**Kick-off: self-washing cat toilet**

Our client sells pet goods directly to households and earns mostly on refills. It wants an open litter box, plumbed in like a washing machine, that removes the waste, flushes it away, then washes and dries its own litter. Owners buy it so as never to handle litter. We plan 30,000 a year. It is a middle-priced appliance: cost matters in every piece, but a leak or a frightened cat costs more.

**The cat and the litter**
- Cats up to 11.3 kg, standing anywhere inside. The sill is at most 260 mm above the floor.
- The litter is the client's washable granule, 2 mm or larger, 1.6 kg a filling. Litter kicked sideways should stay in.
- Up to 0.3 kg of solids at one time.
- Nothing that could hurt a cat may start or keep running while one is inside.

**The room**
- Humid bathrooms and laundries. At most 550 mm wide, 650 mm deep without hoses and cord, and 600 mm high.
- At most 14 kg empty. No single lift for cleaning above 7 kg.
- Cold water from a G 3/4 appliance tap, 0.05 to 0.8 MPa. No flood if the power fails.
- Drain through a standard appliance hose of 19 mm bore, up to 1.2 m above the floor.
- 230 V, 50 Hz, at most 1,200 W. Many old bathrooms have no earth, so safety can't rely on one. IEC 60335-1 applies.

**The refill**
- 450 ml of liquid cleaner, changed without tools. A wash takes up to 3.75 ml, and a refill must last a month at three washes a day.
- The machine must recognise the refill, so that it can count what is left.

**Cleaning by the owner**
- Whatever holds litter or waste lifts out without tools.

Processes and suppliers are open.

## Design

**What the cat, the litter and the drain ask for**

The cat and its litter weigh 12.9 kg, so the litter container carries 12.9 × 9.81 = 127 N, often off centre. The drives see far less: 0.3 kg of waste and the drag of 1.6 kg of granules. The hard jobs are getting solids up a 19 mm hose and keeping mains parts dry without an earth.

**A turning bowl and a half-width scoop**

A fixed pan with a full-width rake fits the 550 mm limit, but between strokes the granules lie still while they are washed and dried. A closed tumbling drum stirs them, but it needs a water seal at a large moving opening. I choose an open bowl that turns in a fixed tub. The turning brings nearly all the litter to a scoop only 155 mm wide, and stirs it in water and hot air. The tub holds the water, so the bowl needs no seal. Its floor has slots 1.4 mm wide, which 2 mm granules can't pass.

The scoop tips its load into a hopper behind the bowl. That leaves the rear left for the machinery.

**All motors above the water**

The pump motor could stand under the sump. It is 72 mm tall, and would lift the sill from 234 mm to about 300 mm, past the limit. Beside the sump it needs a shaft seal, and mains wiring in a base that the owner rinses. So every motor goes into one unit that lifts off the rear left, and no cable crosses a moving joint.

The drives to bowl, arm and pump must then part and meet again when the unit is lifted and lowered. Both gear pairs have pointed teeth and the pump has a dog clutch. Two 12 mm posts guide the unit down and take the gears' side forces.

**Bowl: light to turn, strong to stand in**

The bowl has 136 teeth of module 3 round its rim and a 14-tooth pinion. A 30 rpm synchronous gearmotor of 0.45 N m gives 0.45 × 136/14 × 0.9 = 3.9 N m at 3 rpm. If the scoop held back all the granules, with friction of 0.5 at 150 mm radius, they would ask 1.6 × 9.81 × 0.5 × 0.15 = 1.2 N m.

The weight goes down a centre pin. Under the bowl's hub, 127 N on 95 mm² is 1.3 MPa. A ring foot takes it to the floor, and four ribs stiffen the tub round it. Five acetal supports stand 0.3 mm under the rim and catch it when the cat steps off centre. They touch the rim at about 199 mm radius, so the line between two neighbours passes 199 × cos 36° = 161 mm from the pin, outside the bowl's floor, whose edge is at about 150 mm.

**An arm that reaches over the rim**

The scoop swings 154° about an axis behind the bowl. A straight lever would hit the rim, so a 6 mm stainless rod curves round its own axis at 94 mm radius and passes over it.

The waste lies about 109 mm from the axis: 0.3 × 9.81 × 0.109 = 0.32 N m, and scoop and rod add less than that. A 5 rpm gearmotor of 1 N m, through 13 and 40 teeth, gives 1 × 40/13 × 0.85 = 2.6 N m. At stall the rod's weakest place is the hole for the gear's cross pin: 2,600 N mm over 25 mm³ is about 105 MPa in shear. That is close to the limit of soft 304, so the rod must be bright drawn; the model names only 304 as yet.

A motor on its side would need a slot in the unit's floor for its pinion. With a face gear on the rod, the motor stands upright and its shaft passes one round hole.

There is no encoder. The parked arm stands against a rib and its strokes are timed from there. The lip lands at 126°. The scoop's holder then gives, by up to 64°, and the lip slides on to the bowl's middle under the scoop's own weight, so an error of a few degrees does no harm.

**Solids up a 19 mm hose**

Below the hopper a 60 mm impeller turns at 2,500 rpm under a toothed steel ring. Four of its blades are knives that pass 0.3 mm below the ring with the rotor lifted. The rim speed is π × 0.06 × 2,500/60 = 7.9 m/s, worth v²/2g = 3.1 m of head at no flow, against 1.2 m of lift. I estimate 0.056 N m at 15 l/min. The motor is rated at 0.06 N m, which is little in hand.

The shaft is 199 mm long, so that its upper bush stands at 198 mm, above the wash level of 135 mm. It needs no seal. A one-way valve in the drain connection keeps the hose from running back.

**Water, cleaner and heat**

A normally closed valve admits 2.5 l/min, and shuts without power. A light guide with its tip at 135 mm ends the fill. If the tip is wet at any other time the pump runs, and by the same estimate it moves six times what the valve lets in. With a cat inside the controller makes it wait, because the knives would turn. From the tip to its rim at 186 mm the tub, about 214 mm in radius, takes π × 2.14² × 0.51 = 7.3 l, which a stuck valve lets in within three minutes, so a second valve in line must shut as well.

The bottle's inside, roughly 74 × 138 × 44 mm, holds 450 ml when it is filled up into its neck. A peristaltic pump of 20 ml/min doses 3.75 ml in 11 s. A radio tag on the bottle identifies it.

The heater takes 1,100 W and the blower 70 W. At 15 l/s the air warms by 1,100/(0.015 × 1.18 × 1,005) = 62 K. The heater's relay lies behind the blower's, so it can't be on alone. Two thermostats and a thermal fuse cover a blocked or dead blower.

**Stopping for a cat, and living without an earth**

An infrared sensor looks over the bowl. A master relay feeds every mains load and holds only while the controller pulses a watchdog. The start and pause key clears that watchdog directly. If the infrared sensor goes blind, though, the scoop can start on a cat, so a second sensor of another kind must clear it too. A switch that feels the deck cuts the 5 V rail, and so all relays, when the unit is lifted.

Motor metal stays behind plastic. The pinions' hubs bury their screws and the clutch half covers the pump motor's shaft end. Mains leads run down the rear of the unit, and the low-voltage leads leave the board at its front and left; only the panel's loops back above it.

**Moulds for nearly everything**

At about a minute a shot, 30,000 pieces fill 500 hours, so one cavity serves each large piece. A thermoformed tub would need its sump, posts and bearing saddles added; a moulded base includes them.

- Base: glass-filled polypropylene, for stiffness. The bowl is unfilled, because granules and paws scour it.
- Unit: flame-retardant glass-filled PBT for tray and chassis, flame-retardant ABS for shell and front, glass-filled PPS round the heater.
- Sliding parts: mostly acetal.

All of these need draft and even walls, mostly 2.5 to 3.5 mm. The arm is bent, the pump shaft turned, the cutter ring stamped and the bottle blown.

**Building it and taking it apart**

The base receives pin, supports, drain connection, hopper and arm; then bowl, brim and scoop. The unit is built separately and lowered on, followed by cover, side walls and bottle. The owner goes the other way: take off side walls, cover and unit, unclip scoop and brim, and lift out the bowl. With the arm swung forward, the hopper comes up too.

**Check against the brief**

- Size: met, 480 × 598 × 530 mm, measured over the drain spigot and the bottle. Sill: met, 234 mm.
- Mass: met, 11.5 kg. The unit, the heaviest lift, is estimated at 5.5 kg and must be weighed with the stronger pump motor.
- Cat of 11.3 kg: met at the hub, 1.3 MPa against a yield of about 30 MPa. Off centre it isn't shown: at the floor's edge the cat puts up to 111 × 150/199 = 84 N on one support, and the stress in support, rim and slotted floor has to be worked out. Jumping to be tested.
- Litter: the slots hold 2 mm granules. The side walls rise to 300 mm; kicking to be tested. Washing and drying: not shown; washing is to be tested, and the drying time has to be worked out from the water that the granules keep.
- Solids of 0.3 kg: met for arm torque, missed for mincing. Whether the lip sinks through the granules under the scoop's own weight, the mincing and the 1.2 m lift are to be tested, and the pump motor's thin margin is the main weak spot: the 0.004 N m left over gives the knives 0.004/0.02 = 0.2 N at 20 mm radius. A stronger motor must be fitted, sized by a mincing trial. The blower's motor hangs 4 mm above the present one, so a longer one makes the unit taller as well as heavier; the height limit leaves 70 mm.
- Water: met by the valve's 0.05 to 0.8 MPa rating; it shuts without power. Missed for a valve that sticks open while the pump waits for a cat. The second valve's place and lead have to be worked out: it belongs before the first, because the silicone fill tube behind can't be counted on to hold 0.8 MPa, and the pair must still open at 0.05 MPa.
- Power: not shown. The ratings add up to 1,100 + 70 + 8 + 5 = 1,183 W while drying with the bowl turning, but a heater 2 % over its own passes 1,200 W. It must be ordered with a lower rating.
- Humid rooms: not shown. The boards have no coating in the model yet; one must be chosen, and the unit tested in damp heat.
- Nothing harmful running with a cat inside: missed, as long as there is one sensor. The second one's kind and place have to be worked out: it must notice a cat that sits still, but not the moving scoop or bowl. Cat detection, noise that could frighten a cat, and IEC 60335-1 without an earth: to be tested.
- Refill: met, 450/3.75 = 120 washes, or 40 days. It pulls out by hand and is recognised by its tag.
- Tool-free cleaning: met for lifting out, except that the brim's catches aren't shown to last. Bowl and hopper come out only after the brim, whose two catches lie behind openings 20 mm wide and 16 mm high; slots of 6.8 mm, enough for the barbs, would be a tight place for a fingertip. The catches' tongues are 1.65 mm thick, which gives 6.0 mm⁴. Pressed 22 mm above the root, at a modulus of 6,000 MPa, the barb moves the 1.3 mm that frees it at 6 × 6,000 × 6.0 × 1.3/(15² × (3 × 22 − 15)) = 24 N; a tongue of 2.3 mm would ask 66 N. At the root of the present tongue, the 24 N make 24 × 22/7.3 = 72 MPa, near the strength of glass-filled polypropylene, so a longer tongue has to be worked out. Missed for hair wound round the impeller, which means undoing eight screws. The opened hopper bares the knives and the steel ring, so the client must be asked whether a tool is allowed here. About 0.1 l of water, by estimate, stays in the sump, which doesn't lift out; whether it may be rinsed in place is also the client's to answer.
- Cost: not costed.

The model that follows still lacks the second cat sensor, the second water valve, the stronger motor, the bright drawn rod, the heater of lower rating, the boards' coating and the longer catch tongues. All of them hold up its release.

design.py (build123d, millimetres) builds the pieces and their assembly, and ends with product, the parts list, where each made piece names the folder of its shop programs. Its other words: bodies: what moves as one, the first standing still; joins: how the copies of a body hold; joints: a tree, each at 0 in the pose drawn; after: joints that move first; lifts_off: kept on by its weight, or free to be pulled out; stops: copies that meet at the end of a range; couples: gears, screws, belts and cables; followers: pushed along until they touch; cables: drawn only; order: each copy with the way it comes from, and how far; show: about six seconds of the product at work; pushed: stays until it is moved on; in_place: wound, tied or threaded where it sits; carries: the load of its use; yearly: how many are made in a year; spec: the ratings, loads, sizes and flows of such a product; drives: what moves each axis; tools: tool points with their payload. Part 1 of 4:

FILE: design.py
import math
from functools import cache

from build123d import *


WALL, TUB_WALL = 3, 3.5  # of the white shells; of base, brim and bowl
DRAFT = 0.6  # least draft, degrees
SHUT_OFF = 4  # lean of an edge at which the mould's halves shut on each other, degrees
PRESS = 0.045  # interference a side in moulded press fits
CORNER_R, ROOT_R = 1.5, 0.8  # inside corners of the stiff plastics: between walls, and at the roots of ribs and bosses

# Base
FOOT_R = 194.5
FOOT_DRAFT, FOOT_WALL = 0.8, 2.5
BASE_HALF, BASE_REAR, BASE_CORNER = 186, 334, 25
RIM_Z, RIM_R, RIM_T = 186, 230.5, 3
TUB = ((80, 52), (192.7, 68), (210, 126), (222, RIM_Z))  # radius and height of the tub's outside: floor, its edge, belly, rim
TUB_CENTRE_Z = 48  # underside of the dished floor
WELL_X, WELL_Y, WELL_Z = (-106.5, 137), (231, 321), 12  # the hopper's sump
WELL_STEP = ((24, 62), (137, 84))  # the sump's shallow part drains to the deep one
CHANNEL_HALF, CHANNEL_Z, CHANNEL_FALL = 20, 37, 4  # from the tub's middle down to the sump
GEAR_SLOT_X, GEAR_SLOT_Y, GEAR_SLOT_Z = (-136.6, -110), (150, 270), 138
ARM_SLOT_X, ARM_SLOT_Y = (120, 137), (135, 245)
SUPPORT_R, SUPPORT_FIRST, SUPPORTS, SUPPORT_Z = 202.5, 68, 5, RIM_Z
POST_TOP, POST_D, POST_SCREW_D, POST_PILOT_D = 190, 4.4, 2.2, 1.8  # where a bowl support is screwed down
PIN_SEAT_Z, PIN_STEP_Z, PIN_STEP_D, CENTRE_FOOT_D = 60, 55, 13, 54  # the centre pin's boss and the step round it
STAY_ANGLES = (35, 145, 225, 315)  # ribs from the centre foot; the rear ones pass the channel
DOWEL_AT, DOWEL_D = (-160, 181), 8  # locates the brim beside the arm's gear
ARM_STOP_Y = 202.5  # the parked arm stands against a rib, from which its strokes are timed
CATCH_W, CATCH_Z, CATCH_TOP, CATCH_BARB = 16, 201, 214, 1.5  # above its barb the tongue has a plate for a fingertip
HOSE_NOTCH_W, HOSE_NOTCH_H = 38, 48

# Brim
BRIM_R, BRIM_Z = 235, (177, 229)
BRIM_IN, BRIM_IN_Z, LIP_Z = 191, 219, 204
SEAM_Z = 294  # where the white tower stands on the grey brim
DECK_Z = 232  # floor of the unit's bay
UNIT_BAY_X, BAY_REAR = (-172, -14), 328
SCOOP_BAY_X, BASIN_X, BASIN_Z = (-2, 144), 186, 260
LEDGE_Y, LEDGE_Z = (188, 204), (232, 257)
BUFFER_AT = (122, 187)  # a post beside the arm
SWEEP_R = 45  # the columns rise out of the ring in this curve
ENTRY_HALF = 118  # the dip in the brim's front edge
SPOUT_X, SPOUT_Y = (-130, -72), 146
CUP_AT, CUP_D, CUP_DEPTH = (-105.5, 167.5), 34, 14  # water and cleaner fall in here; the side toward the bowl is open
GUIDE_D = 12  # posts that lead the unit into mesh and take the gears' forces
GUIDES = (((-159, 261), 45, 0.3), ((-32, 311), 14, 0.8))  # place, height and play

# Side walls
BAND_R, BAND_Z, BAND_END = 240, (197, 234), 128
BLEND_Y, BLEND_R = 134, 66  # at its rear end the band sweeps up into the wall
FENCE = ((226.5, 234), (221.5, 267), (213.5, 300))  # radius and height of the wall's outside: foot, middle, top
FENCE_T = 3
SILL = ((58, 234), (68, 239), (82, 257), (97, 276), (117, 290), (145, 298), (185, 300))  # x and z of the entrance's edge
FENCE_TANGENT = 12  # from here on the wall runs straight to the tower
PEG_R, PEG_ANGLES, PEG_D = 227, (38, 68, 98), 5.5  # pegs into the brim, from the front
CLIP_R, CLIP_ANGLES, CLIP_W, CLIP_T, CLIP_BARB, CLIP_Z = 225.5, (52, 87), 10, 1.4, 0.8, 224.1  # clips that catch under the brim's top

# Tower: processing unit on the left, hopper cover on the right
TOWER_HALF, TOWER_LEAN = 199.5, 1.6
TOWER_FRONT, TOWER_REAR = 156, 338
FRONT_LEAN, PANEL_LEAN, FLANK_LEAN = 1.2, 1, 1
CROWN = ((164, 489), (260, 502), (335, 494))  # y and z of the roof: front edge, ridge, rear edge
TOWER_EDGE, TOWER_NOSE = 26, 5
SPLIT_X, SEAM_BEVEL = -2.6, 1.2  # the seam, at its foot; it lies in a V
LAP_X, LAP_Y, LAP_T = (-7.5, 9), (176, 300), 2.4  # a ledge on the unit's shell bears the cover's roof
HOOK_X, HOOKS_Y, HOOK_W, HOOK_T = 2.5, (200, 276), 16, 2.4  # two tabs of the cover stand in slots of that ledge
LINTEL_Z = 444
PANEL_X, PANEL_Y = (-170, -13), 163  # the unit's recessed front, at its foot
JAMB_X, JAMB_Z = (167, 182), 368
BADGE_X, BADGE_Z = (14, 70), (456, 475)
EYES_X, EYES_Z, EYES_APART, BEZEL_W, BEZEL_H = -54, 404, 48, 66, 17
LOUVRES, LOUVRE_PITCH, LOUVRE_W, LOUVRE_H, LOUVRE_END = 9, 6, 4.3, 13, 187  # the hot-air grille
KEYS_AT, KEYS_W, KEYS_D, KEYS_Z = (-70, 254), 88, 40, 500.6
CARTRIDGE_AT, CARTRIDGE_W, CARTRIDGE_D, CARTRIDGE_Z = (-151, 276), 46, 76, (390, 530)
CARTRIDGE_NECK, NECK_BEAD, CARTRIDGE_DRAFT, CARTRIDGE_T, VENT_R = 26, 0.7, 1.5, 0.8, 7.5

# Bowl
RING_MODULE, RING_TEETH, RING_Z = 3, 136, (200, 213)
RING_LEAD, RING_CHAMFER = 3.5, 2  # the teeth are pointed on top, so that the pinion slides into mesh as the unit is seated
RIDGE_SHARE = 0.08  # what a pointed tooth keeps of its thickness at its end
BOWL = ((152, 75), (174, 106), (185, 147), (193, 198.5))  # radius and height of the outside, from the floor's edge up
BOWL_R = 200
SLOT_W, SLOT_RINGS = 1.4, ((34, 68, 18), (86, 128, 36))  # narrower than a granule: from, to, count
JOURNAL_D, HUB_Z = 10, 68
GATE_PAD_Y = 14.5  # the bowl is gated on a pad beside its hub, clear of the spacer
SCRUBBER_R, SCRUBBER_Z, SPOKES = 75, 63, 6

# Arm, holder and scoop
ARM_Y, ARM_Z, ARM_X = 220, 190, 128
ROD_D, ROD_BEND, ARC_R = 6, 10, 94
ROD_LEFT, ROD_TIP = -162, 72
LEG_ANGLE, WRIST_ANGLE = -100, 20  # about the arm's axis, from the rear upward
ARM_SWING, HOLDER_SWING = 154, 64  # the lip lands at 126 degrees; the holder then gives, and the lip slides on to the bowl's middle
HOLDER_PIN_X, HOLDER_HUB_D, HOLDER_NOTCH_X = 115, 14, 113  # a cross pin in two notches of the holder's hub ends its swing
FACE_MODULE, FACE_TEETH, FACE_X = 2, 40, -126  # the arm's face gear and its pitch plane
ARM_PINION_TEETH, BOWL_PINION_TEETH = 13, 14
ARM_PINION_W, ARM_PINION_LEAD, ARM_PINION_CHAMFER, BOWL_PINION_LEAD = 9, 2.5, 0.5, 3  # the pinions' teeth are pointed below
FACE_POINT, FACE_RIDGE, FACE_RAKE = 40, 0.2, 16  # the face gear's teeth are pointed at the rim: slope of the point, and its ridge's width and fall toward the tip
MESH_IN = 0.2  # the arm's pinion stands this much deeper, as the load takes up 0.4 of play
CROSS_PIN_X, CROSS_PIN_D, CROSS_PIN_L = -115, 2.5, 16
CAP_X, CAP_W, CAP_SCREWS, CAP_SCREW_Y = (-148.5, 103), 24, 14, 208.5
HEEL, SCOOP_PITCH = (72, 43), 117  # the scoop's heel from the arm's axis, and the slope of its chord
SCOOP_L, SCOOP_T = 160, 3
HEEL_SLOPE, LIP_SLOPE = 11, 31  # of the floor against the chord: parked, it is nowhere flatter than 50 degrees
DEFLECTOR, DEFLECTOR_H = ((70, 0), (125, 80)), (22, 2)  # a wall that leads the waste past the holder: its ends, and their heights over the chord
SCOOP_RIB_T, SCOOP_RIB_H = 2.6, 9
SCOOP_LEFT, WING_TIP = 10, 165
WING_X, WING_R, WING_SLOPE = 100, 40, 52  # the right side curls up to follow the bowl's wall
BAR_PITCH, BAR_W = 9, 2.6
TONGUE_X, TONGUE_W, TONGUE_T, POCKET_L = 95, 30, 4, 18
HOLDER_X = (77, 119.3)  # ends of its sleeve on the arm

# Hopper and impeller
PUMP_X, PUMP_Y = -52, 275
HOPPER_T, HOPPER_TOP, HOPPER_HALF = 2.5, 198, 38
MOUTH_X = (-6, 116)
SPLASH_X, SPLASH_TOP = (6, 98), (326, 215)  # a plate behind the mouth turns back what overshoots: its ends, and y and z of its top
CASING_R, CASING_FLOOR = 38.5, 20
INLET_R, INLET_HALF = (11, 17.5), 9  # two slots in the casing's floor draw the sump down
THROAT_R, THROAT_Z = 24, 60
IMPELLER_D, IMPELLER_Z, BLADES, KNIVES = 60, 25.7, 16, 4  # lifts 1.2 m; 15 l/min take 0.056 N m
SHAFT_D, SHAFT_Z, KNURL_L = 6, (13, 212), 9  # knurled under impeller and coupling
BUSH_D, BUSH_L, BUSH_Z, FLANGE_D, FLANGE_T = 9, 8, (17.6, HOPPER_TOP), 16, 2
GATE_FLAT = 7.2  # on the bush's flange; it keeps the gate's stub off the seat
END_FLOAT, SHIM_T, CIRCLIP_T, GROOVE_D, GROOVE_W = 0.2, 0.5, 0.7, 5, 0.75  # a shim on a DIN 6799 ring takes the rotor's lift under the lower bush
OUTLET_X, OUTLET_Z, OUTLET_Y = PUMP_X + 28, 29, 313
DRAIN_Y, DRAIN_END, DRAIN_FLANGE_T, WASHER_SQUEEZE = 317.3, 358, 2, 1.3
SPIGOT_D, BEAD_D, BEAD_L = 20, 21.4, 4  # for appliance hose of 19 bore
CUTTER_Z, CUTTER_D, CUTTER_BORE, CUTTER_T, CUTTER_TEETH = 40, 51, 40, 1, 12
SHEAR_GAP = 0.3  # between the knives and the ring's sharp underside, with the rotor lifted
FIN_X = (-104, 2)
SENSOR_X, SENSOR_APART, SENSOR_D, SENSOR_Z, SENSOR_GUIDE_Z = -93, 9, 5, (135, 234), 162  # its tip is wetted at the wash level
HOPPER_SCREWS = (*((x, z) for z, apart in ((30, 88), (50, 68)) for x in (PUMP_X - apart / 2, PUMP_X + apart / 2)), (42, 113), (82, 152), (-72, 135), (-72, 180))  # x and z
COUPLING_D, COUPLING_Z, DOGS = 34, (210, 230), 8

# Inside the processing unit
TRAY_Z, TRAY_T = 236, 2.7
GEARMOTOR_Z, GEARMOTOR_D, GEARMOTOR_H, EAR_PITCH = 246, 50, 44, 60
BOWL_DRIVE_ANGLE = 112  # where the pinion meets the ring
BOWL_EARS_ANGLE, SHAFT_END_Z = 82, 222
PUMP_MOTOR_Z, MOUNT_H = 268, 9
RESTS, REST_D, REST_CAP = ((-88, 249), (-88, 301)), 4, 4  # rubber-capped pins under the stator's heavy side
PUMP_MOTOR = dict(w=61, h=64, top=22, stack=40, rotor=30, coil=11, studs=48, bearing=16, shaft=5, length=46)  # shaded-pole frame 61
CHASSIS_Z, CHASSIS_T = 382, 3
CHASSIS_POSTS = ((-183, 178, 305), (-180, 322, 305), (-101, 313, 247), (-46, 225, 247))  # x, y and the height of their feet
KERB_H, DRIP_AT, DRIP_D = 12, (-158.5, 288), 12.6  # what is spilt into the cartridge's pocket stays inside a kerb and leaves down a hollow leg
NEEDLE_Z = (357, 383)
DUCT_X, DUCT_Y, DUCT_SLANT = (-78.5, -22.5), (170.3, 212), ((-78.5, 179), (-41, 212))  # the slanted wall passes the bowl's motor
DUCT_T, DUCT_DRAFT = 2, 0.55
HEATER_AT, HEATER_Z, HEATER_SCREW_Z, HEATER_TABS_Z = (-32.5, 182), (292, 358), 363, 375
FAN_AT, FAN_D, FAN_H, FAN_BLADES, SCROLL_H = (-72, 262), 74, 24, 24, 30
FAN_MOTOR_Z, FAN_MOTOR_D, FAN_MOTOR_H, FAN_STUD_PITCH, FAN_SHAFT_D = 366, 58, 36, 44, 5
LID_SCREWS = ((-114, 192), (-70, 192), (-114, 300), (-28, 300))
SHELL_SCREW_Z, SHELL_SCREWS_X, SHELL_SCREWS_Y = 390, (-165, -130), (175, 316)
VALVE_X, VALVE_Z, VALVE_FOOT_Y, VALVE_FEET, VALVE_FOOT_Z = -137, 320, 312, 42, 303.5
DOSER_AT, DOSER_EARS, DOSER_Z = (-150, 202), 48, 392
INLET_Y, SOUND_Z = 352, 456
FILL_AT, DOSE_AT = (-111, 176.5), (-100.5, 174)
FILL_END_Z, FILL_WINDOW_Z = 220.5, 228.5  # the water outlet is shut below and opens toward the bowl
FILL_LANE_X, WEEP_AT = -112, (-137, 294)  # the fill tube runs between the gearmotors; a drip from the valve leaves through the floor
CORD_X, CORD_Z, CORD_D, CORD_HOLE = -60, 305, 6.8, (12, 10.8)
SEAT_AT, SEAT_SCREW_X, SEAT_Z = (-135, 274), -149, 247  # the switch that feels the deck

# Boards
BOARD_T = 1.6
MAIN_AT, MAIN_W, MAIN_D, MAIN_Z = (-71, 252), 98, 132, 424
TERMINALS = (("valve", 2), ("arm", 3), ("bowl", 3), ("impeller", 2), ("mains", 2), ("blower", 2), ("heater", 2))  # along the rear edge
TERMINAL_PITCH, TERMINAL_GAP, TERMINAL_Y = 5.08, 1.6, 312
PLUGS = {"panel": (-84, 202), "cat": (-49, 191), "water": (-104, 203), "seat": (-115.5, 203), "reader": (-115.5, 218), "doser": (-115.5, 230)}
PANEL_W, PANEL_D, PANEL_Z, PANEL_SCREWS = 92, 54, 489.5, (76, 44)
LAMPS = (*((-34.5 + 10 * k, 6) for k in range(5)), (-36.5, 13.5), (-36.5, -8.2), (-36.5, -14.4))  # five for level and mode; cartridge, error, lock
LAMP_W, LAMP_D = 5.4, 3
KEYS, KEY_W, KEY_D = ((18, -3), (34, -3)), 13, 14.5
READER_W, READER_H, READER_Y = 44, 40, 229
EYE_BOARD_W, EYE_BOARD_H, EYE_SCREWS, EYE_DEPTH = 58, 11, 22, 8
LEVEL_W, LEVEL_D, LEVEL_Z, LEVEL_SCREWS = 18, 42, 247, 33
PANEL_PLUG, READER_PLUG, LEVEL_PLUG = (0, -22), (9, 11), (-4.5, -8)


def tan(degrees):
    return math.tan(math.radians(degrees))


def polar(radius, degrees, about=(0, 0)):
    return about[0] + radius * math.cos(math.radians(degrees)), about[1] + radius * math.sin(math.radians(degrees))


def level(z):
    return Plane.XY.offset(z)


def across(y):
    """The upright plane at y, with x and z as its axes; it looks to the front."""
    return Plane.XZ.offset(-y)


def along(x):
    """The upright plane at x, with y and z as its axes; it looks to the right."""
    return Plane.YZ.offset(x)


def outline(points, plane=Plane.XY):
    """A face through corners (u, v) or (u, v, radius); a list [u, v] is the middle of an arc between its neighbours."""
    edges, count = [], len(points)
    for k, corner in enumerate(points):
        if isinstance(corner, tuple):
            after = points[(k + 1) % count]
            edges.append(Edge.make_line(corner[:2], after[:2]) if isinstance(after, tuple) else Edge.make_three_point_arc(corner[:2], tuple(after), points[(k + 2) % count][:2]))
    face = Face(Wire(edges))
    for corner in points:
        if len(corner) == 3 and corner[2] > 0:
            face = face.fillet_2d(corner[2], [min(face.vertices(), key=lambda v: math.dist((v.X, v.Y), corner[:2]))])
    return plane * (face if face.normal_at().Z > 0 else -face)


def oblong(u, v, r=0, plane=Plane.XY):
    """A rectangle between the pairs u and v; r: one corner radius, or four from the first corner round."""
    radii = r if isinstance(r, tuple) else (r,) * 4
    return outline([(*corner, radius) for corner, radius in zip(((u[0], v[0]), (u[1], v[0]), (u[1], v[1]), (u[0], v[1])), radii)], plane)


def span(middle, width):
    return middle - width / 2, middle + width / 2


def wider(pair, by):
    return pair[0] - by, pair[1] + by


def prism(face, length, draft=0):
    """A face drawn along its normal (against it, if length is negative), narrowing by the draft."""
    way = face.normal_at() * math.copysign(1, length)
    solid = Solid.extrude(face, way * abs(length))
    sides = [side for side in solid.faces() if abs(side.normal_at().dot(way)) < 0.5]
    return solid.draft(sides, Plane(face.center(), z_dir=way), draft) if draft else solid


def block(x, y, z, r=0, draft=0):
    """A rounded block, of full size at the first z and narrowing toward the second."""
    return prism(oblong(x, y, r, level(z[0])), z[1] - z[0], draft)


def peg(at, d, length, way=(0, 0, 1), draft=DRAFT):
    """A round boss or core pin, d across at its start and narrowing by the draft."""
    plane = Plane(at, z_dir=way)
    return Solid.make_cone(d / 2, d / 2 - length * tan(draft), length, plane) if draft else Solid.make_cylinder(d / 2, length, plane)


def turned(points, at=(0, 0, 0)):
    """A profile of (radius, height) corners, revolved."""
    plane = Plane(at, x_dir=(0, -1, 0), z_dir=(0, 0, 1))
    return plane * Solid.revolve(outline(points, Plane.XZ), 360, Axis.Z)


def ring_of(shape, count, first=0, about=(0, 0)):
    return [shape.rotate(Axis((*about, 0), (0, 0, 1)), first + k * 360 / count) for k in range(count)]


def corners(shape, inside=True):
    """The sharp edges of its inside corners, or of its outside ones."""
    normals, found = {}, []
    for face in shape.faces():
        for edge in face.edges():
            normal = face.normal_at(edge @ 0.5)
            if edge in normals and normals[edge].cross(normal).dot(edge % 0.5) * (1 if inside else -1) > 0.7:
                found.append(edge)
            normals[edge] = normal
    return ShapeList(found)


def long_corners(shape, least):
    return corners(shape).filter_by(lambda edge: edge.length > least)


def on_level(edges, z):
    return edges.filter_by(lambda edge: all(abs((edge @ t).Z - z) < 0.01 for t in (0, 0.5, 1)))


DOWN, REARWARD, FORWARD, RIGHT, LEFT = (0, 0, -1), (0, 1, 0), (0, -1, 0), (1, 0, 0), (-1, 0, 0)
SCREW_D, PILOT_D, CLEAR_D, BOSS_D = 2.9, 2.3, 3.3, 6.4  # pan-head screws for plastics, ST2.9
RING_R = RING_MODULE * RING_TEETH / 2
BOWL_DRIVE_AT = polar(RING_R + RING_MODULE * BOWL_PINION_TEETH / 2, BOWL_DRIVE_ANGLE)
ARM_DRIVE_AT = (FACE_X + MESH_IN - FACE_MODULE * ARM_PINION_TEETH / 2, ARM_Y)
CAP_SCREWS_AT = [(x + side * CAP_SCREWS / 2, CAP_SCREW_Y) for x in CAP_X for side in (-1, 1)]
GEARMOTOR_SCREWS = [polar(side * EAR_PITCH / 2, angle, at) for at, angle in ((BOWL_DRIVE_AT, BOWL_EARS_ANGLE), (ARM_DRIVE_AT, 90)) for side in (-1, 1)]
PUMP_STUDS = [(PUMP_X, y) for y in span(PUMP_Y, PUMP_MOTOR["studs"])]
FAN_STUDS = [(x, FAN_AT[1]) for x in span(FAN_AT[0], FAN_STUD_PITCH)]
VALVE_SCREWS = [(x, VALVE_FOOT_Y) for x in span(VALVE_X, VALVE_FEET)]
DOSER_SCREWS = [(x, DOSER_AT[1]) for x in span(DOSER_AT[0], DOSER_EARS)]
LEVEL_SCREWS_AT = [(SENSOR_X, y) for y in span(PUMP_Y, LEVEL_SCREWS)]
PANEL_SCREWS_AT = [(x, y) for x in span(KEYS_AT[0], PANEL_SCREWS[0]) for y in span(KEYS_AT[1], PANEL_SCREWS[1])]
SUPPORTS_AT = [polar(SUPPORT_R, SUPPORT_FIRST + k * 360 / SUPPORTS) for k in range(SUPPORTS)]
GROOVE_Z = BUSH_Z[0] - FLANGE_T - END_FLOAT - SHIM_T - CIRCLIP_T
FLOOR_Z, CHASSIS_TOP = TRAY_Z + TRAY_T, CHASSIS_Z + CHASSIS_T
LID_Z = CHASSIS_TOP + SCROLL_H
REST_Z = PUMP_MOTOR_Z + 2.2 - REST_CAP  # the stator presses the caps in by 0.2
DUCT_BACK = DUCT_Y[1] + (HEATER_SCREW_Z - FLOOR_Z) * tan(DUCT_DRAFT)  # outside of the duct at the heater's screw
WRIST_R = math.hypot(ARC_R, ROD_BEND)
WRIST = polar(WRIST_R, WRIST_ANGLE, (ARM_Y, ARM_Z))
HOLDER_PIN_PLACE = Pos(HOLDER_PIN_X, *WRIST) * Rot(SCOOP_PITCH - HOLDER_SWING / 2 - 90, 0, 0) * Pos(0, 0, -CROSS_PIN_L / 2)
SCOOP_PLACE = Pos(0, ARM_Y + HEEL[0], ARM_Z + HEEL[1]) * Rot(SCOOP_PITCH, 0, 0)
EYES_PLACE = Pos(EYES_X, PANEL_Y + (EYES_Z - SEAM_Z) * tan(PANEL_LEAN), EYES_Z) * Rot(90 - PANEL_LEAN, 0, 0)
REAR_LEAN = 0.015  # of the tower, a slope
SHELL_REAR = TOWER_REAR + 0.3 - (SHELL_SCREW_Z - SEAM_Z + 20) * REAR_LEAN  # outside of the shell at its screws
SHELL_RIGHT = PANEL_X[1] - (SHELL_SCREW_Z - SEAM_Z) * tan(FLANK_LEAN)
SHELL_SCREWS = [*(((x, SHELL_REAR, SHELL_SCREW_Z), REARWARD) for x in SHELL_SCREWS_X), *(((SHELL_RIGHT, y, SHELL_SCREW_Z), RIGHT) for y in SHELL_SCREWS_Y)]


def base_plan(inset):
    """The foot's circle with its tangents to the square rear."""
    r, half, rear = FOOT_R - inset, BASE_HALF - inset, BASE_REAR - inset
    x, y = polar(r, math.degrees(math.atan2(rear, half) - math.acos(r / math.hypot(half, rear))))
    return prism(outline([(-x, y), [0, -r], (x, y), (half, rear, BASE_CORNER - inset), (-half, rear, BASE_CORNER - inset)]), RIM_Z - inset, FOOT_DRAFT)


def tub(inset):
    (r0, z0), (r1, z1), (r2, z2), (r3, z3) = TUB
    return turned([(0, TUB_CENTRE_Z + inset), (r0, z0 + inset, 100), (r1 - 0.72 * inset, z1 + 0.9 * inset, 0.5 * inset), [r2 - inset, z2 + 0.3 * inset], (r3 - inset, z3), (0, z3)])


def base_pools(grow):
    """The wet rooms behind the tub, or with grow their outsides: sump, channel, and the slots for gear and arm."""
    (x0, z0), (x1, z1) = WELL_STEP
    shelf = prism(outline([(x0 + grow + 2, -5), (x0 + grow + 3, z0 - grow, 6 - grow), (x1 + 9, z1 + 2 - grow), (x1 + 9, -5)], across(WELL_Y[1] + 9)), 110)
    well = block(wider(WELL_X, grow), wider(WELL_Y, grow), (RIM_Z, WELL_Z - grow), (4 + grow, 7 + grow, 7 + grow, 7 + grow), DRAFT) - shelf
    half = CHANNEL_HALF + grow
    channel = outline([(-half, CHANNEL_Z - grow, 4 + grow), (half, CHANNEL_Z - grow, 4 + grow), (half + 3, 150 - grow / 2), (half + 26, 172 - grow / 2), (half + 27, RIM_Z), (-half - 27, RIM_Z), (-half - 26, 172 - grow / 2), (-half - 3, 150 - grow / 2)], across(WELL_Y[0] + 8))
    channel = Solid.extrude(channel, (0, -WELL_Y[0], CHANNEL_FALL)) & block((-60, 60), (16 - grow, 260), (RIM_Z, 0), 0, 1)
    pools = [well.solid(),
             block(wider(GEAR_SLOT_X, grow), wider(GEAR_SLOT_Y, grow), (RIM_Z, GEAR_SLOT_Z - grow), 4 + grow, DRAFT),
             block(wider((ARM_SLOT_X[0], ARM_SLOT_X[1] - 1), grow), wider(ARM_SLOT_Y, grow), (RIM_Z, z1 + 3 - grow), 4 + grow, DRAFT)]
    return [channel, *(pool.fillet(CORNER_R + grow, corners(pool, inside=False) - on_level(pool.edges(), RIM_Z)) for pool in pools)]


def base_hollow(wall=TUB_WALL, radius=0):
    """The dry room under the base, its corners rounded by radius."""
    plan, deck = base_plan(wall * FOOT_WALL / TUB_WALL), RIM_Z - wall * FOOT_WALL / TUB_WALL
    vessel = tub(TUB_WALL - wall).fuse(*base_pools(wall), block(span(0, 600), span(0, 800), (deck, RIM_Z + 9))).solid()
    if radius:
        vessel = vessel.fillet(radius, corners(vessel))
    # Where the tub runs into the foot at a fine angle, its wall is halved so that the two make no lump
    reliefs = [(plan & block((side * 190 - 9, side * 190 + 9), (20, 150), (60, RIM_Z), 0, 1)) - tub(TUB_WALL - wall / 2) for side in (-1, 1)]
    room = plan.cut(vessel).fuse(*reliefs).solid()
    return room.fillet(radius, [edge for edge in corners(room, inside=False) if edge.length > BASE_HALF and edge.center().Z > WELL_Z]) if radius else room


def stayed_hollow():
    """The dry room less the centre foot and its ribs, which carry the cat's weight to the floor."""
    ring = peg((0, 0, 0), CENTRE_FOOT_D + 3.2, 60, draft=-DRAFT) - peg((0, 0, 0), CENTRE_FOOT_D - 3.2, 60)
    rib = block((CENTRE_FOOT_D / 2, 176), span(0, 3), (68, 8), 0, DRAFT)
    rooms = base_hollow(radius=CORNER_R).cut(ring.fuse(*(rib.rotate(Axis.Z, angle) for angle in STAY_ANGLES)))
    return [room.fillet(ROOT_R, [edge for edge in corners(room, inside=False) if edge.center().Z > WELL_Z and math.hypot(edge.center().X, edge.center().Y) < 178]) for room in rooms.solids()]


def hose_notches():
    return [prism(oblong(span(x, HOSE_NOTCH_W), (-9, HOSE_NOTCH_H), 10, across(BASE_REAR + 1)), 7, 1) for x in (OUTLET_X, 110)]


def drain_bore():
    return peg((OUTLET_X, BASE_REAR, OUTLET_Z), 22.2, BASE_REAR - WELL_Y[1] + 5, FORWARD, 0)


def base_cores():
    """Hollowed from below: the dowel and the root of the centre boss."""
    return [peg((*DOWEL_AT, RIM_Z - TUB_WALL - 1), 3.4, 15), peg((0, 0, TUB_CENTRE_Z - 1), 9, 4, draft=8)]


def make_base():
    with BuildPart() as base:
        add(tub(0))
        add(turned([(TUB[-1][0] - 6, RIM_Z - RIM_T - 0.6), (RIM_R, RIM_Z - RIM_T), (RIM_R - 0.2, RIM_Z, 1.5), (TUB[-1][0] - 6, RIM_Z)]))  # rim that the brim stands on
        fillet(corners(base.part), CORNER_R)
        add(base_plan(0))
        add([tub(TUB_WALL), *base_pools(0), *stayed_hollow()], mode=Mode.SUBTRACT)
        add([peg((0, 0, z), d, z - TUB_CENTRE_Z - 1, DOWN, -DRAFT) for z, d in ((PIN_SEAT_Z, BOSS_D), (PIN_STEP_Z, PIN_STEP_D))])
        # Posts for the bowl's supports
        web = block((SUPPORT_R, SUPPORT_R + 20), span(0, 3.4), (88, SUPPORT_Z - 0.3), 0, 0.52)
        post = (web + peg((SUPPORT_R, 0, POST_TOP), POST_D, POST_TOP - 88, DOWN, -0.52)) & (tub(1) + peg((SUPPORT_R, 0, RIM_Z - 1), 12, 9, draft=0))
        add(ring_of(post, SUPPORTS, SUPPORT_FIRST))
        fillet([edge for edge in long_corners(base.part, 20) if edge in base.edges(Select.LAST)], ROOT_R)
        add([peg((0, 0, PIN_SEAT_Z), PILOT_D, 7.2, DOWN, 0), *(peg((*at, POST_TOP), POST_PILOT_D, 8, DOWN, 0) for at in SUPPORTS_AT)], mode=Mode.SUBTRACT)
        # Dowel for the brim, and the rib that stops the arm
        add(turned([(0, RIM_Z), (DOWEL_D / 2, RIM_Z), (DOWEL_D / 2 - 0.15, RIM_Z + 13), (DOWEL_D / 2 - 1.4, RIM_Z + 16), (0, RIM_Z + 16)], (*DOWEL_AT, 0)))
        add(base_cores(), mode=Mode.SUBTRACT)
        add(block(wider(ARM_SLOT_X, 0.5), (ARM_STOP_Y - 3.2, ARM_STOP_Y), (WELL_STEP[1][1] + 2, 115), 0, DRAFT))
        # A barbed tongue at each side clips into the brim
        r = RIM_R
        tongue = outline([(r - 1.8, RIM_Z - 2), (r - 0.1, RIM_Z - 2), (r, CATCH_Z), (r + CATCH_BARB, CATCH_Z + 0.1), (r + CATCH_BARB, CATCH_Z + 1), (r, CATCH_Z + 5), (r - 0.1, CATCH_TOP), (r - 1.45, CATCH_TOP)], across(CATCH_W))
        add(ring_of(prism(tongue, 2 * CATCH_W) & block((r - 5, r + 5), span(0, CATCH_W), (RIM_Z - 2, CATCH_TOP), 0, 1), 2))
        # Saddles for the arm, and bosses for its bearing caps
        for x in [*(span(x, 16) for x in CAP_X), (GEAR_SLOT_X[1], WELL_X[0])]:
            add(block(x, span(ARM_Y, 11), (RIM_Z, ARM_Z - 1), 1, 2))
        add(peg((ROD_LEFT - 2, ARM_Y, ARM_Z), ROD_D + 0.4, 290, RIGHT, 0), mode=Mode.SUBTRACT)
        add([peg((*at, RIM_Z - 1), BOSS_D, 10, DOWN) for at in CAP_SCREWS_AT])
        add([peg((*at, RIM_Z), PILOT_D, 9, DOWN, 0) for at in CAP_SCREWS_AT], mode=Mode.SUBTRACT)
        # Guides that take the hopper's fins, and hold its outlet washer against the drain connection
        slot = block(wider(FIN_X, 0.4), span(PUMP_Y + 0.15, 2 * HOPPER_T + 0.8), (WELL_Z + 13, WELL_Z), 0, 0.7)
        add([block(x, span(PUMP_Y, 11.5), (WELL_Z - 1, WELL_Z + 12), 1.5, 1) for x in ((FIN_X[0] - 2.5, FIN_X[0] + 9), (FIN_X[1] - 8, FIN_X[1] + 3.2))])
        add([slot, drain_bore(), *hose_notches()], mode=Mode.SUBTRACT)
    return base.part


def brim_ring(inset):
    """The ring over the bowl's edge, or with inset the room in it."""
    low, high = BRIM_Z
    r = BRIM_R - inset
    ring = turned([(r, low), (r - 1.4, high - inset, 5 - inset), (BRIM_IN + inset, BRIM_IN_Z - 0.8 * inset, 4.5 - inset), (BRIM_IN - 0.8 + inset, LIP_Z), (BRIM_IN - 0.8 + inset, low)])
    dip = outline([(-ENTRY_HALF - 14, high + 6 - inset), (-ENTRY_HALF + 12, high - 7 - inset, 20), (ENTRY_HALF - 12, high - 7 - inset, 20), (ENTRY_HALF + 14, high + 6 - inset)], across(-140))
    return ring - prism(dip, 110)


def brim_bays(grow):
    """What is hollowed from the brim's rear for unit and scoop, or with grow the outsides of those walls."""
    (y0, y1), (z0, z1) = LEDGE_Y, LEDGE_Z
    top = SEAM_Z + 1
    slope = prism(outline([(SCOOP_BAY_X[0] - 9, z0 - 2 - grow), (SCOOP_BAY_X[1] + 9, z1 + 2 - grow), (SCOOP_BAY_X[1] + 9, top), (SCOOP_BAY_X[0] - 9, top)], across(y1 + 20)), 60)
    return [block(wider(UNIT_BAY_X, grow), (90, BAY_REAR + grow), (top, DECK_Z - grow), 8 + grow, 1),
            block(wider(SCOOP_BAY_X, grow), (90, y0 + grow), (top, BRIM_IN_Z + 4 - grow), 4 + grow, 1),
            block(wider(SCOOP_BAY_X, grow), (y0 - 12, y1 + 14), (top, DECK_Z - 9), 0, 1) & slope,
            block(wider(SCOOP_BAY_X, grow), (y1 - grow, BAY_REAR + grow), (top, BRIM_IN_Z - 2), 6 + grow, 1),
            block((SCOOP_BAY_X[1] - 30, BASIN_X + grow), (y1 - 4 - grow, BAY_REAR - 1 + grow), (top, BASIN_Z - grow), (2, 6 + grow, 16 + grow, 2), 1),
            prism(outline([(90, DECK_Z + 1 - grow), (y1 + 4 + grow, DECK_Z + 1 - grow, 14 + grow), (y1 + 34 + grow, top), (90, top)], along(UNIT_BAY_X[1] - 6)), 24)]


def brim_rear(inset):
    low = BRIM_Z[0]
    half, front = TOWER_HALF + 2 - inset, TOWER_FRONT + inset
    body = block((-half, half), (95, TOWER_REAR + 2 - inset), (low, SEAM_Z - inset), (0, 0, TOWER_EDGE + 2 - inset, TOWER_EDGE + 2 - inset), 1)
    sweep = prism(outline([(90, BRIM_IN_Z + 3 - inset), (front - 3, BRIM_IN_Z + 6 - inset, SWEEP_R + inset), (front, SEAM_Z + 1), (90, SEAM_Z + 1)], along(-210)), 420)
    opening = turned([(0, low), (BRIM_IN + 1.2 + inset, low), (BRIM_IN + 5 + inset, SEAM_Z + 1), (0, SEAM_Z + 1)])
    return body.cut(sweep, opening, *brim_bays(inset))


def spout(inset):
    return block(wider(SPOUT_X, -inset), (SPOUT_Y + inset, 186), (LIP_Z, DECK_Z - inset), 6 - inset, 1.5)


@cache
def brim_hollow(wall=TUB_WALL):
    under = peg((0, 0, BRIM_Z[0]), 2 * (BRIM_R - 10), LIP_Z - BRIM_Z[0], draft=0)
    return brim_ring(wall).fuse(brim_rear(wall), under, peg((*BUFFER_AT, BRIM_IN_Z), 5, 34, draft=2), spout(wall))


def brim_holes():
    """Through the deck: bowl pinion, arm gear, impeller coupling and water sensor; the water cup."""
    deck = (DECK_Z, DECK_Z - TUB_WALL)
    return [peg((*BOWL_DRIVE_AT, DECK_Z), 52, TUB_WALL, DOWN, 2), peg((PUMP_X, PUMP_Y, DECK_Z), COUPLING_D + 8, DECK_Z - HOPPER_TOP, DOWN),
            block((-158, -116), span(ARM_Y, 54), deck, 5, 2), block(span(SENSOR_X, 20), span(PUMP_Y, 11), deck, 4, 2),
            peg((*CUP_AT, DECK_Z), CUP_D, CUP_DEPTH, DOWN, SHUT_OFF)]


def wall_sockets():
    """Through the ring, for the side walls' pegs and clips."""
    window = block((CLIP_R - 0.2, CLIP_R + CLIP_T + 1.2), span(0, CLIP_W + 1.2), (BRIM_Z[1] + 1, CLIP_Z - 2), 0, 1)
    return [*(peg((*polar(PEG_R, -90 + side * angle), BRIM_Z[1] + 1), PEG_D + 0.3, 9, DOWN, 0) for angle in PEG_ANGLES for side in (-1, 1)),
            *(window.rotate(Axis.Z, -90 + side * angle) for angle in CLIP_ANGLES for side in (-1, 1))]


def brim_cores():
    """Hollowed from below: the guide posts and the dowel's socket."""
    return [*(peg((*at, DECK_Z - TUB_WALL), GUIDE_D - 5, high) for at, high, _ in GUIDES), peg((*DOWEL_AT, RIM_Z), DOWEL_D + 0.2, DECK_Z - TUB_WALL - RIM_Z)]


def catch_windows():
    """For the base's tongues and the fingertips that press them; the side walls hide them."""
    return ring_of(prism(oblong(span(0, CATCH_W + 4), (CATCH_Z - 0.3, CATCH_TOP + 2.7), 0, along(BRIM_R + 2)), -8, 1), 2)


def make_brim():
    with BuildPart() as brim:
        add([brim_ring(0), brim_rear(0), spout(0), peg((*BUFFER_AT, BRIM_IN_Z + 2), 9, 38, draft=3)])
        add(brim_hollow(), mode=Mode.SUBTRACT)
        add(peg((*CUP_AT, DECK_Z - 1), CUP_D + 5, CUP_DEPTH + 1.5, DOWN, SHUT_OFF) - peg((0, 0, LIP_Z), 2 * BRIM_IN + 3, 30, draft=1))
        add(peg((PUMP_X, PUMP_Y, DECK_Z - 1), COUPLING_D + 12.6, DECK_Z - HOPPER_TOP - 1.3, DOWN))  # centres the hopper and holds it down
        # Guide posts for the unit, and the socket on the base's dowel
        for at, high, _ in GUIDES:
            top, r = DECK_Z + high, GUIDE_D / 2
            add(turned([(0, DECK_Z), (r + 0.05, DECK_Z), (r - (high - 7) * tan(DRAFT), top - 3), (r - 2, top), (0, top)], (*at, 0)))
        add(peg((*DOWEL_AT, DECK_Z - 1), DOWEL_D + 6.4, DECK_Z - 1 - RIM_Z, DOWN))
        add(brim_cores(), mode=Mode.SUBTRACT)
        # Ribs that stand on the base's rim
        rib = block((RIM_R - 7, BRIM_R), (-1.4, 1.4), (BRIM_Z[1] - 2, RIM_Z), 0, DRAFT) & brim_ring(1)
        add([rib.rotate(Axis.Z, -90 + side * angle) for angle in (10, 42, 80, 112) for side in (-1, 1)])
        add([block(span(x, 3.8), (BAY_REAR + 1, TOWER_REAR + 1), (SEAM_Z - 2, RIM_Z), 0, 0.55) & brim_rear(1) for x in (-150, -40)])
        add([block(span(side * 191, 20), span(260, 3.8), (SEAM_Z - 2, RIM_Z), 0, 0.55) & brim_rear(1) for side in (-1, 1)])
        # Tabs that locate the cover
        add([block(x, y, (SEAM_Z, SEAM_Z + 5), 0.8, 3) for x, y in (((170, 190), (TOWER_FRONT + 3.5, TOWER_FRONT + 6)), ((193.5, 196), (230, 270)), ((70, 110), (TOWER_REAR - 6, TOWER_REAR - 3.5)))])
        add([*brim_holes(), *wall_sockets(), *catch_windows()], mode=Mode.SUBTRACT)
    return brim.part


def fence(inset):
    """A side wall as a full body, or with inset all that lies inside and under it."""
    (r0, z0), (r1, z1), (r2, z2) = FENCE
    low, r = BAND_Z[0], BAND_R - inset
    band = turned([(200 - inset, low), (r, low), (r - 1, z0 - inset, 6 - inset), (200 - inset, z0 - inset)])
    section = outline([(160 - 4 * inset, low), (r0 + 0.7 - 0.9 * inset, low), (r0 - 0.9 * inset, z0 - inset), [r1 - inset, z1], (r2 - inset, z2), (160 - 4 * inset, z2)], Plane.XZ).rotate(Axis.Z, FENCE_TANGENT)
    sweep = outline([(50, z0 - 12), (50, z0 - 7 - inset), (BLEND_Y + inset, z0 - 6.5 - inset, BLEND_R + inset), (BLEND_Y + 1 + inset, z2), (150, z2), (150, z0 - 12)], along(180))
    blend = prism(sweep, 70) & turned([(0, z0 - 12), (r - 1.3, z0 - 12), (r - 3.5, z1 + 4 - inset), (0, z1 + 4 - inset)])
    return band.fuse(blend, Solid.revolve(section, 110, Axis((0, 0, 0), DOWN)), Solid.extrude(section, Vector(*polar(140, 90 + FENCE_TANGENT))))


def column_room():
    """Behind the right wall: its band ends beside the brim's column, and its rear edge rides up the column."""
    # Both edges lean a little
    low, top, foot, rear = BAND_Z[0] - 1, FENCE[2][1] + 1, BRIM_IN_Z + 7, TOWER_FRONT - 0.6
    column = outline([(90, low), (90, foot - 3), (rear - (top - foot) * tan(SHUT_OFF), foot, SWEEP_R), (rear, top), (BAND_R, top), (BAND_R, low)], along(-60))
    behind = outline([(BAND_END, low), (BAND_R, low), (BAND_R, top), (BAND_END + (top - low) * tan(SHUT_OFF), top)], along(-60))
    return prism(column, 360) & prism(behind, 360)


def wall_half():
    """All to the right of the seam at which the side walls meet."""
    return block((0.15, 300), (-300, 300), (BAND_Z[0], FENCE[2][1]), 0, DRAFT)


def make_side_wall():
    """The right one."""
    sill, top = FENCE[0][1], FENCE[2][1]
    with BuildPart() as wall:
        add(fence(0))
        add(fence(FENCE_T), mode=Mode.SUBTRACT)
        add(wall_half(), mode=Mode.INTERSECT)
        with BuildSketch(across(0)):  # the entrance
            with BuildLine():
                edge = Spline(*((u, v + 0.4) for u, v in SILL))
                Polyline(edge @ 1, (SILL[-1][0], top + 9), (-9, top + 9), (-9, sill + 0.4), edge @ 0)
            make_face()
        extrude(amount=260, mode=Mode.SUBTRACT)
        add(column_room(), mode=Mode.SUBTRACT)
        # Pegs take a push; their shoulders stand on the brim. The clips' ramps let go at a firm pull.
        r, tip = PEG_D / 2, sill - 15
        stud = turned([(0, tip), (r - 1, tip), (r - 0.1, tip + 2), (r + 0.03, sill - 1), (0, sill - 1)], (PEG_R, 0, 0)) + block(span(PEG_R, 2), (-6, 6), (sill - 1, BRIM_Z[1] - 1.3), 0, 1)
        clip = outline([(CLIP_R, sill - 1), (CLIP_R, CLIP_Z), (CLIP_R - CLIP_BARB, CLIP_Z - 0.6), (CLIP_R - CLIP_BARB, CLIP_Z - 1), (CLIP_R + 0.3, CLIP_Z - 4), (CLIP_R + CLIP_T - 0.1, CLIP_Z - 4), (CLIP_R + CLIP_T + 0.05, sill - 1)], across(CLIP_W))
        clip = prism(clip, 2 * CLIP_W) & block(span(CLIP_R, 9), span(0, CLIP_W), (sill - 1, CLIP_Z - 4), 0, 1)
        add([*(stud.rotate(Axis.Z, angle - 90) for angle in PEG_ANGLES), *(clip.rotate(Axis.Z, angle - 90) for angle in CLIP_ANGLES)])
    return wall.part


def make_left_side_wall():
    with BuildPart() as wall:
        add(mirror(make_side_wall(), Plane.YZ, mode=Mode.PRIVATE))
    return wall.part


@cache
def tower(inset):
    """Unit and cover as one body, or with inset the room in it."""
    (_, z0), (y1, z1), (y2, z2) = CROWN
    low, half, front = SEAM_Z - 20, TOWER_HALF - inset, TOWER_FRONT + inset
    side = outline([(140, low), (TOWER_REAR - inset + 0.3, low), (y2 - inset, z2 - inset, TOWER_EDGE + 4 - inset), [y1, z1 - inset], (140, z0 - 7.5 - inset)], along(-half - 5))
    lean = tan(TOWER_LEAN)
    body = prism(side, 2 * half + 10) & prism(outline([(-half - 20 * lean, low), (half + 20 * lean, low), (half - 220 * lean, SEAM_Z + 220), (-half + 220 * lean, SEAM_Z + 220)], across(350)), 220)
    body = body.solid()
    body = body.fillet(TOWER_EDGE - inset, [e for e in body.edges() if abs(e.center().X) > 150 and e.center().Y > 150 and e.center().Z > low + 5])
    body = body.split(Plane((0, front, SEAM_Z), z_dir=(0, 1, -tan(FRONT_LEAN)))).solid()
    body = body.fillet(TOWER_NOSE - inset, [e for e in body.faces().sort_by(Axis.Y)[0].edges() if e.center().Z > low + 5])
    return body.split(level(SEAM_Z)).solid()


def unit_side(past):
    """All to the left of the seam between unit and cover, or of a line that far past it."""
    return block((-210, SPLIT_X + past), (140, 350), (SEAM_Z, 510), 0, DRAFT)


def bevel_seam(half):
    """The unit's or the cover's share of the tower, with the edges along their seam bevelled."""
    seam = min(half.faces(), key=lambda face: abs(face.center().X - SPLIT_X))
    return half.solid().chamfer(SEAM_BEVEL, None, [edge for edge in seam.edges() if edge.center().Z > SEAM_Z + 1])


def front_plane(behind=0):
    """The face of the unit's front panel, which stands back from the frame."""
    return Plane((0, PANEL_Y + behind, SEAM_Z), x_dir=(1, 0, 0), z_dir=(0, -1, tan(PANEL_LEAN)))


def front_recess():
    high = LINTEL_Z - SEAM_Z
    return prism(outline([(PANEL_X[0], -9), (20, -9), (20, high), (PANEL_X[0], high, 7)], front_plane()), 14, -3)


def unit_flank(inset):
    """All to the left of the unit's right side, which stands back under the roof."""
    return block((-210, PANEL_X[1] - inset), (140, 350), (SEAM_Z, 510), 0, FLANK_LEAN)


def rear_ports():
    """Place, diameter and width of the water inlet's neck and the cord's bush, which lie between tray and shell."""
    return (VALVE_X, VALVE_Z, 24.4, 24.4), (CORD_X, CORD_Z, *CORD_HOLE)


def cartridge_way():
    x, y = span(CARTRIDGE_AT[0], CARTRIDGE_W + 3.2), span(CARTRIDGE_AT[1], CARTRIDGE_D + 3.2)
    return block(x, y, (CROWN[1][1] + 3, CHASSIS_TOP + 3), 6.5, DRAFT)


def key_shapes(play, z):
    """Keys and lamp windows, about the panel's middle."""
    return [*(block(span(x, KEY_W + play), span(y, KEY_D + play), z, 1.5) for x, y in KEYS), *(block(span(x, LAMP_W + play), span(y, LAMP_D + play), z, 1) for x, y in LAMPS)]


def shell_rear_cuts():
    """Slots for the dryer's air and for the beeper, the notches for inlet and cord, and screw holes."""
    wall = across(TOWER_REAR + 2)
    slots = [prism(oblong(span(x, 36), span(322 + 7 * k, 4), 1.5, wall), 6.5) for x in (-90, -48) for k in range(8)]
    slots += [prism(oblong(span(-48, 36), span(SOUND_Z - 6 * k, 2.5), 1, wall), 8) for k in range(3)]
    notches = []
    for x, z, d, w in rear_ports():
        spring = z + math.sqrt(d * d - w * w) / 2
        notches.append(prism(outline([(x - w / 2, SEAM_Z - 1), (x + w / 2, SEAM_Z - 1), (x + w / 2, spring), [x, z + d / 2], (x - w / 2, spring)], wall), 6.5))
    return slots + notches + shell_screw_holes(REARWARD)


def shell_screw_holes(side):
    return [peg(Vector(at) + Vector(way), CLEAR_D, 4.3, -Vector(way), 0) for at, way in SHELL_SCREWS if way == side]


def eye_hole():
    return EYES_PLACE * block(span(0, BEZEL_W - 3), span(0, BEZEL_H - 3), (1, -WALL), (BEZEL_H - 3.1) / 2)


def lap_room():
    return block(LAP_X, LAP_Y, (LINTEL_Z, 510), 0, DRAFT)


def lap_slots():
    return [block(span(HOOK_X, HOOK_T + 1), span(y, HOOK_W + 1.5), (CROWN[1][1], CROWN[0][1] - 10), 0, DRAFT) for y in HOOKS_Y]

def make_shell():
    top = CROWN[1][1]
    x, y = span(CARTRIDGE_AT[0], CARTRIDGE_W + 8.2), span(CARTRIDGE_AT[1], CARTRIDGE_D + 8.2)
    pad = span(KEYS_AT[0], KEYS_W + 4), span(KEYS_AT[1], KEYS_D + 2)
    with BuildPart() as shell:
        add(bevel_seam(tower(0) & unit_side(0)))
        add([tower(WALL), front_recess()], mode=Mode.SUBTRACT)
        lap = (lap_room() & tower(WALL - 1)) - Pos(0, 0, -LAP_T) * tower(WALL)
        add(lap.cut(lap_room().cut(tower(WALL + 0.1), unit_side(0)), *lap_slots()))
        # Pocket for the cartridge, with its collar; a rib on it keeps the reader board in its slots
        add(block(x, y, (top + 2, CHASSIS_TOP + 3), 9, DRAFT) & tower(1))
        add(block(wider(x, 1), wider(y, 1), (top - 12, top + 2.5), 10, 5) - tower(1))
        add(block(span(CARTRIDGE_AT[0], 3), (READER_Y - 5, y[0] + 2), (top - 3.5, CHASSIS_TOP + READER_H + 0.4), 0, DRAFT))
        fillet(corners(shell.part).filter_by(lambda edge: edge.center().X < x[1] + WALL), ROOT_R)
        add(cartridge_way(), mode=Mode.SUBTRACT)
        # Seat of the control panel
        add(block(*pad, (KEYS_Z - 0.5, KEYS_Z - WALL), 4))
        add(block(span(KEYS_AT[0], KEYS_W + 0.6), span(KEYS_AT[1], KEYS_D + 0.6), (KEYS_Z, top + 1), 4.3), mode=Mode.SUBTRACT)
        add([Pos(*KEYS_AT) * hole for hole in key_shapes(0.4, (KEYS_Z - WALL, KEYS_Z))], mode=Mode.SUBTRACT)
        add([peg((*at, KEYS_Z - 1), BOSS_D, KEYS_Z - 1 - PANEL_Z, DOWN) for at in PANEL_SCREWS_AT])
        add([peg((*at, PANEL_Z), PILOT_D, 9, draft=0) for at in PANEL_SCREWS_AT], mode=Mode.SUBTRACT)
        add(shell_rear_cuts(), mode=Mode.SUBTRACT)
    return shell.part


def front_room():
    """What the unit's front and right side enclose."""
    return unit_flank(WALL).split(front_plane(WALL), Keep.BOTTOM).solid()


def make_unit_front():
    """Front panel and right side in one; a rim reaches forward to the shell's frame."""
    high = LINTEL_Z - SEAM_Z
    with BuildPart() as front:
        add(unit_flank(0).split(front_plane(), Keep.BOTTOM) & tower(WALL + 0.3))
        add(front_room(), mode=Mode.SUBTRACT)
        panel = outline([(PANEL_X[0] - WALL, -9), (20, -9), (20, high + WALL), (PANEL_X[0] - WALL, high + WALL, 7 + WALL)], front_plane(WALL + 1))
        add(block((-220, PANEL_X[1] - 11), (140, 200), (510, SEAM_Z), 0, 1) - prism(panel, 12, PANEL_LEAN + DRAFT), mode=Mode.SUBTRACT)
        add((prism(panel, WALL + 4, PANEL_LEAN + DRAFT).split(front_plane(1)) - front_recess()) & unit_flank(0))
        fillet(long_corners(front.part, high / 2), CORNER_R)
        add([eye_hole(), *shell_screw_holes(RIGHT)], mode=Mode.SUBTRACT)
    return front.part


def cover_opening():
    (inner, outer), low = JAMB_X, SEAM_Z - 1
    return prism(outline([(-9, low), (inner + 1, low), (inner, JAMB_Z - 3, 6), (outer, JAMB_Z + 3, 6), (outer - 1, LINTEL_Z, 7), (-9, LINTEL_Z)], across(TOWER_FRONT + 9)), 20)


def badge_seat():
    front = Plane((0, TOWER_FRONT + 0.5, SEAM_Z), x_dir=(1, 0, 0), z_dir=(0, -1, tan(FRONT_LEAN)))
    return prism(oblong(BADGE_X, (BADGE_Z[0] - SEAM_Z, BADGE_Z[1] - SEAM_Z), 2, front), 14, -2)


def make_cover():
    with BuildPart() as cover:
        add(bevel_seam(tower(0) - unit_side(0.3)))
        add([tower(WALL), cover_opening(), badge_seat()], mode=Mode.SUBTRACT)
        add([(block(span(HOOK_X, HOOK_T + 0.2), span(y, HOOK_W), (CROWN[1][1], CROWN[0][1] - 10), 0, DRAFT) & tower(1)) - Pos(0, 0, -8) * tower(WALL) for y in HOOKS_Y])
    return cover.part


def make_bezel():
    """The cat sensor's face; z looks out of the unit."""
    with BuildPart() as bezel:
        add(block(span(0, BEZEL_W), span(0, BEZEL_H), (0, 1.8), (BEZEL_H - 0.1) / 2, 12))
        add(block(span(0, BEZEL_W - 3.2), span(0, BEZEL_H - 3.2), (0, -WALL), (BEZEL_H - 3.3) / 2) - block(span(0, BEZEL_W - 6), span(0, BEZEL_H - 6), (0, -WALL), (BEZEL_H - 6.1) / 2))
        add([peg((x, 0, 0), 5.8, EYE_DEPTH, DOWN) for x in span(0, EYE_SCREWS)])
        add([peg((x, 0, -EYE_DEPTH), PILOT_D + 0.1, 8.5) for x in span(0, EYE_SCREWS)], mode=Mode.SUBTRACT)
        add([peg((x, 0, 0), 9.8, EYE_DEPTH - 1, DOWN) - peg((x, 0, 0), 7.4, EYE_DEPTH, DOWN, -DRAFT) for x in span(0, EYES_APART)])  # hoods keep the lamp's light off the receiver
        add([peg((x, 0, 1.8), 9.5, 1.8, DOWN, 50) for x in span(0, EYES_APART)], mode=Mode.SUBTRACT)
    return bezel.part


def make_overlay():
    with BuildPart() as overlay:
        add(block(span(0, KEYS_W), span(0, KEYS_D), (0, 0.5), 4))
        add(key_shapes(0, (0, 0.5)), mode=Mode.SUBTRACT)
    return overlay.part


def make_key_mat():
    """Two keys and eight light pipes on one web; z = 0 is the web's top."""
    depth, frame = KEYS_Z - WALL - PANEL_Z, (span(0, KEYS_W + 1), span(0, KEYS_D - 3))
    with BuildPart() as mat:
        add(block(*frame, (0, -depth), 3, 1))
        add(block(wider(frame[0], -1.8), wider(frame[1], -1.8), (-depth, -1.2), 1.5, 1), mode=Mode.SUBTRACT)
        add(key_shapes(-0.2, (0, WALL + 0.8)))
        add([block(span(x, KEY_W - 3), span(y, KEY_D - 3), (-1.2, WALL - 1), 1, 2) for x, y in KEYS], mode=Mode.SUBTRACT)
        add([peg((x, y, WALL - 1), 3.5, 4.8, DOWN, 2) for x, y in KEYS])  # bears on the switch
        add([block(span(x, LAMP_W - 1), span(y, LAMP_D - 0.4), (-1, -6), 1, 1) for x, y in LAMPS])
    return mat.part


def cartridge_body(inset):
    low, high = (z - CARTRIDGE_Z[0] for z in CARTRIDGE_Z)
    half = prism(oblong(span(0, CARTRIDGE_D - 2 * inset), (low + inset, high - inset), 6 - inset, along(0)), CARTRIDGE_W / 2 - inset, CARTRIDGE_DRAFT)
    half = half.fillet(4 - inset, half.faces().sort_by(Axis.X)[-1].edges())
    r = CARTRIDGE_NECK / 2 - inset
    neck = turned([(0, -12), (r, -12), (r, -11.3), (r + NECK_BEAD, -10.3), (r + NECK_BEAD, -8.5), (r, -7.8), (r, 4), (0, 4)])
    return half.fuse(half.mirror(Plane.YZ), neck)


def make_cartridge():
    """450 ml."""
    with BuildPart() as cartridge:
        add(cartridge_body(0))
        add(cartridge_body(CARTRIDGE_T), mode=Mode.SUBTRACT)
    return cartridge.part


def make_cartridge_seal():
    """A cap stretched over the neck's bead, with the seats of both valves."""
    r = CARTRIDGE_NECK / 2 - 0.4
    with BuildPart() as seal:
        add(turned([(2.9, 1), (11, 1), (11.5, 0), (14, 0), (15, 1), (15, 10), (r + 0.6, 10), (r, 9), (r, 7.2), (r + NECK_BEAD, 6.5), (r + NECK_BEAD, 4.7), (r, 3.7), (r, 3), (2.9, 3)]))
        add(peg((VENT_R, 0, 0), 3, 3, draft=0), mode=Mode.SUBTRACT)
    return seal.part


def gear_outline(module, teeth, thin, z, share, short):
    """Involute teeth of 20 degrees, each flank thin less than full; of that thickness they keep a share, and their tips are cut short. A tooth points along x."""
    pitch = module * teeth / 2
    base, root, tip = pitch * math.cos(math.radians(20)), pitch - 1.25 * module, pitch + module - thin / 2 - short

    def half(r):
        angle = math.acos(min(base / r, 1))
        return share * math.degrees(math.pi / 2 / teeth + tan(20) - math.radians(20) - math.tan(angle) + angle - thin / pitch)

    start = max(base, root)
    middle, points = (start + tip) / 2, []
    for k in range(teeth):
        at = 360 * k / teeth
        foot = [root] if start > root else []
        points += [*(polar(r, at - half(r)) for r in foot), polar(start, at - half(start)), list(polar(middle, at - half(middle))), polar(tip, at - half(tip))]
        points += [polar(tip, at + half(tip)), list(polar(middle, at + half(middle))), polar(start, at + half(start)), *(polar(r, at + half(r)) for r in foot)]
    return outline(points, level(z))


def gear(module, teeth, z, thin, lead, tip_chamfer):
    """A spur gear, full at the first z and drafted toward the second, where its teeth run out to ridges over the lead."""
    sections = []
    for height, share, short in ((z[0], 1, 0), (z[1] - math.copysign(lead, z[1] - z[0]), 1, 0), (z[1], RIDGE_SHARE, tip_chamfer)):
        less = abs(height - z[0]) * tan(DRAFT)
        sections.append(gear_outline(module - 2 * less / teeth, teeth, thin + less, height, share, short).outer_wire())
    return Solid.make_loft(sections, ruled=True)


def bowl_body(inset):
    (r0, z0), (r1, z1), (r2, z2), (r3, z3) = BOWL
    wall = [(0, z0 + inset), (r0 - 0.5 * inset, z0 + inset, 24 - inset), (r1 - inset, z1 + 0.4 * inset, 60 - inset), (r2 - inset - 1.2, z2), (r2 - inset, z2 + 1.2)]  # the step is the fill mark
    if inset:
        return turned([*wall, (r3 - inset + 0.4, z3 + inset), (BOWL_R - inset, z3 + inset), (BOWL_R - inset + 0.3, RING_Z[1]), (0, RING_Z[1])])
    return turned([*wall, (r3, z3), (BOWL_R, z3), (BOWL_R - 0.1, RING_Z[0]), (0, RING_Z[0])])
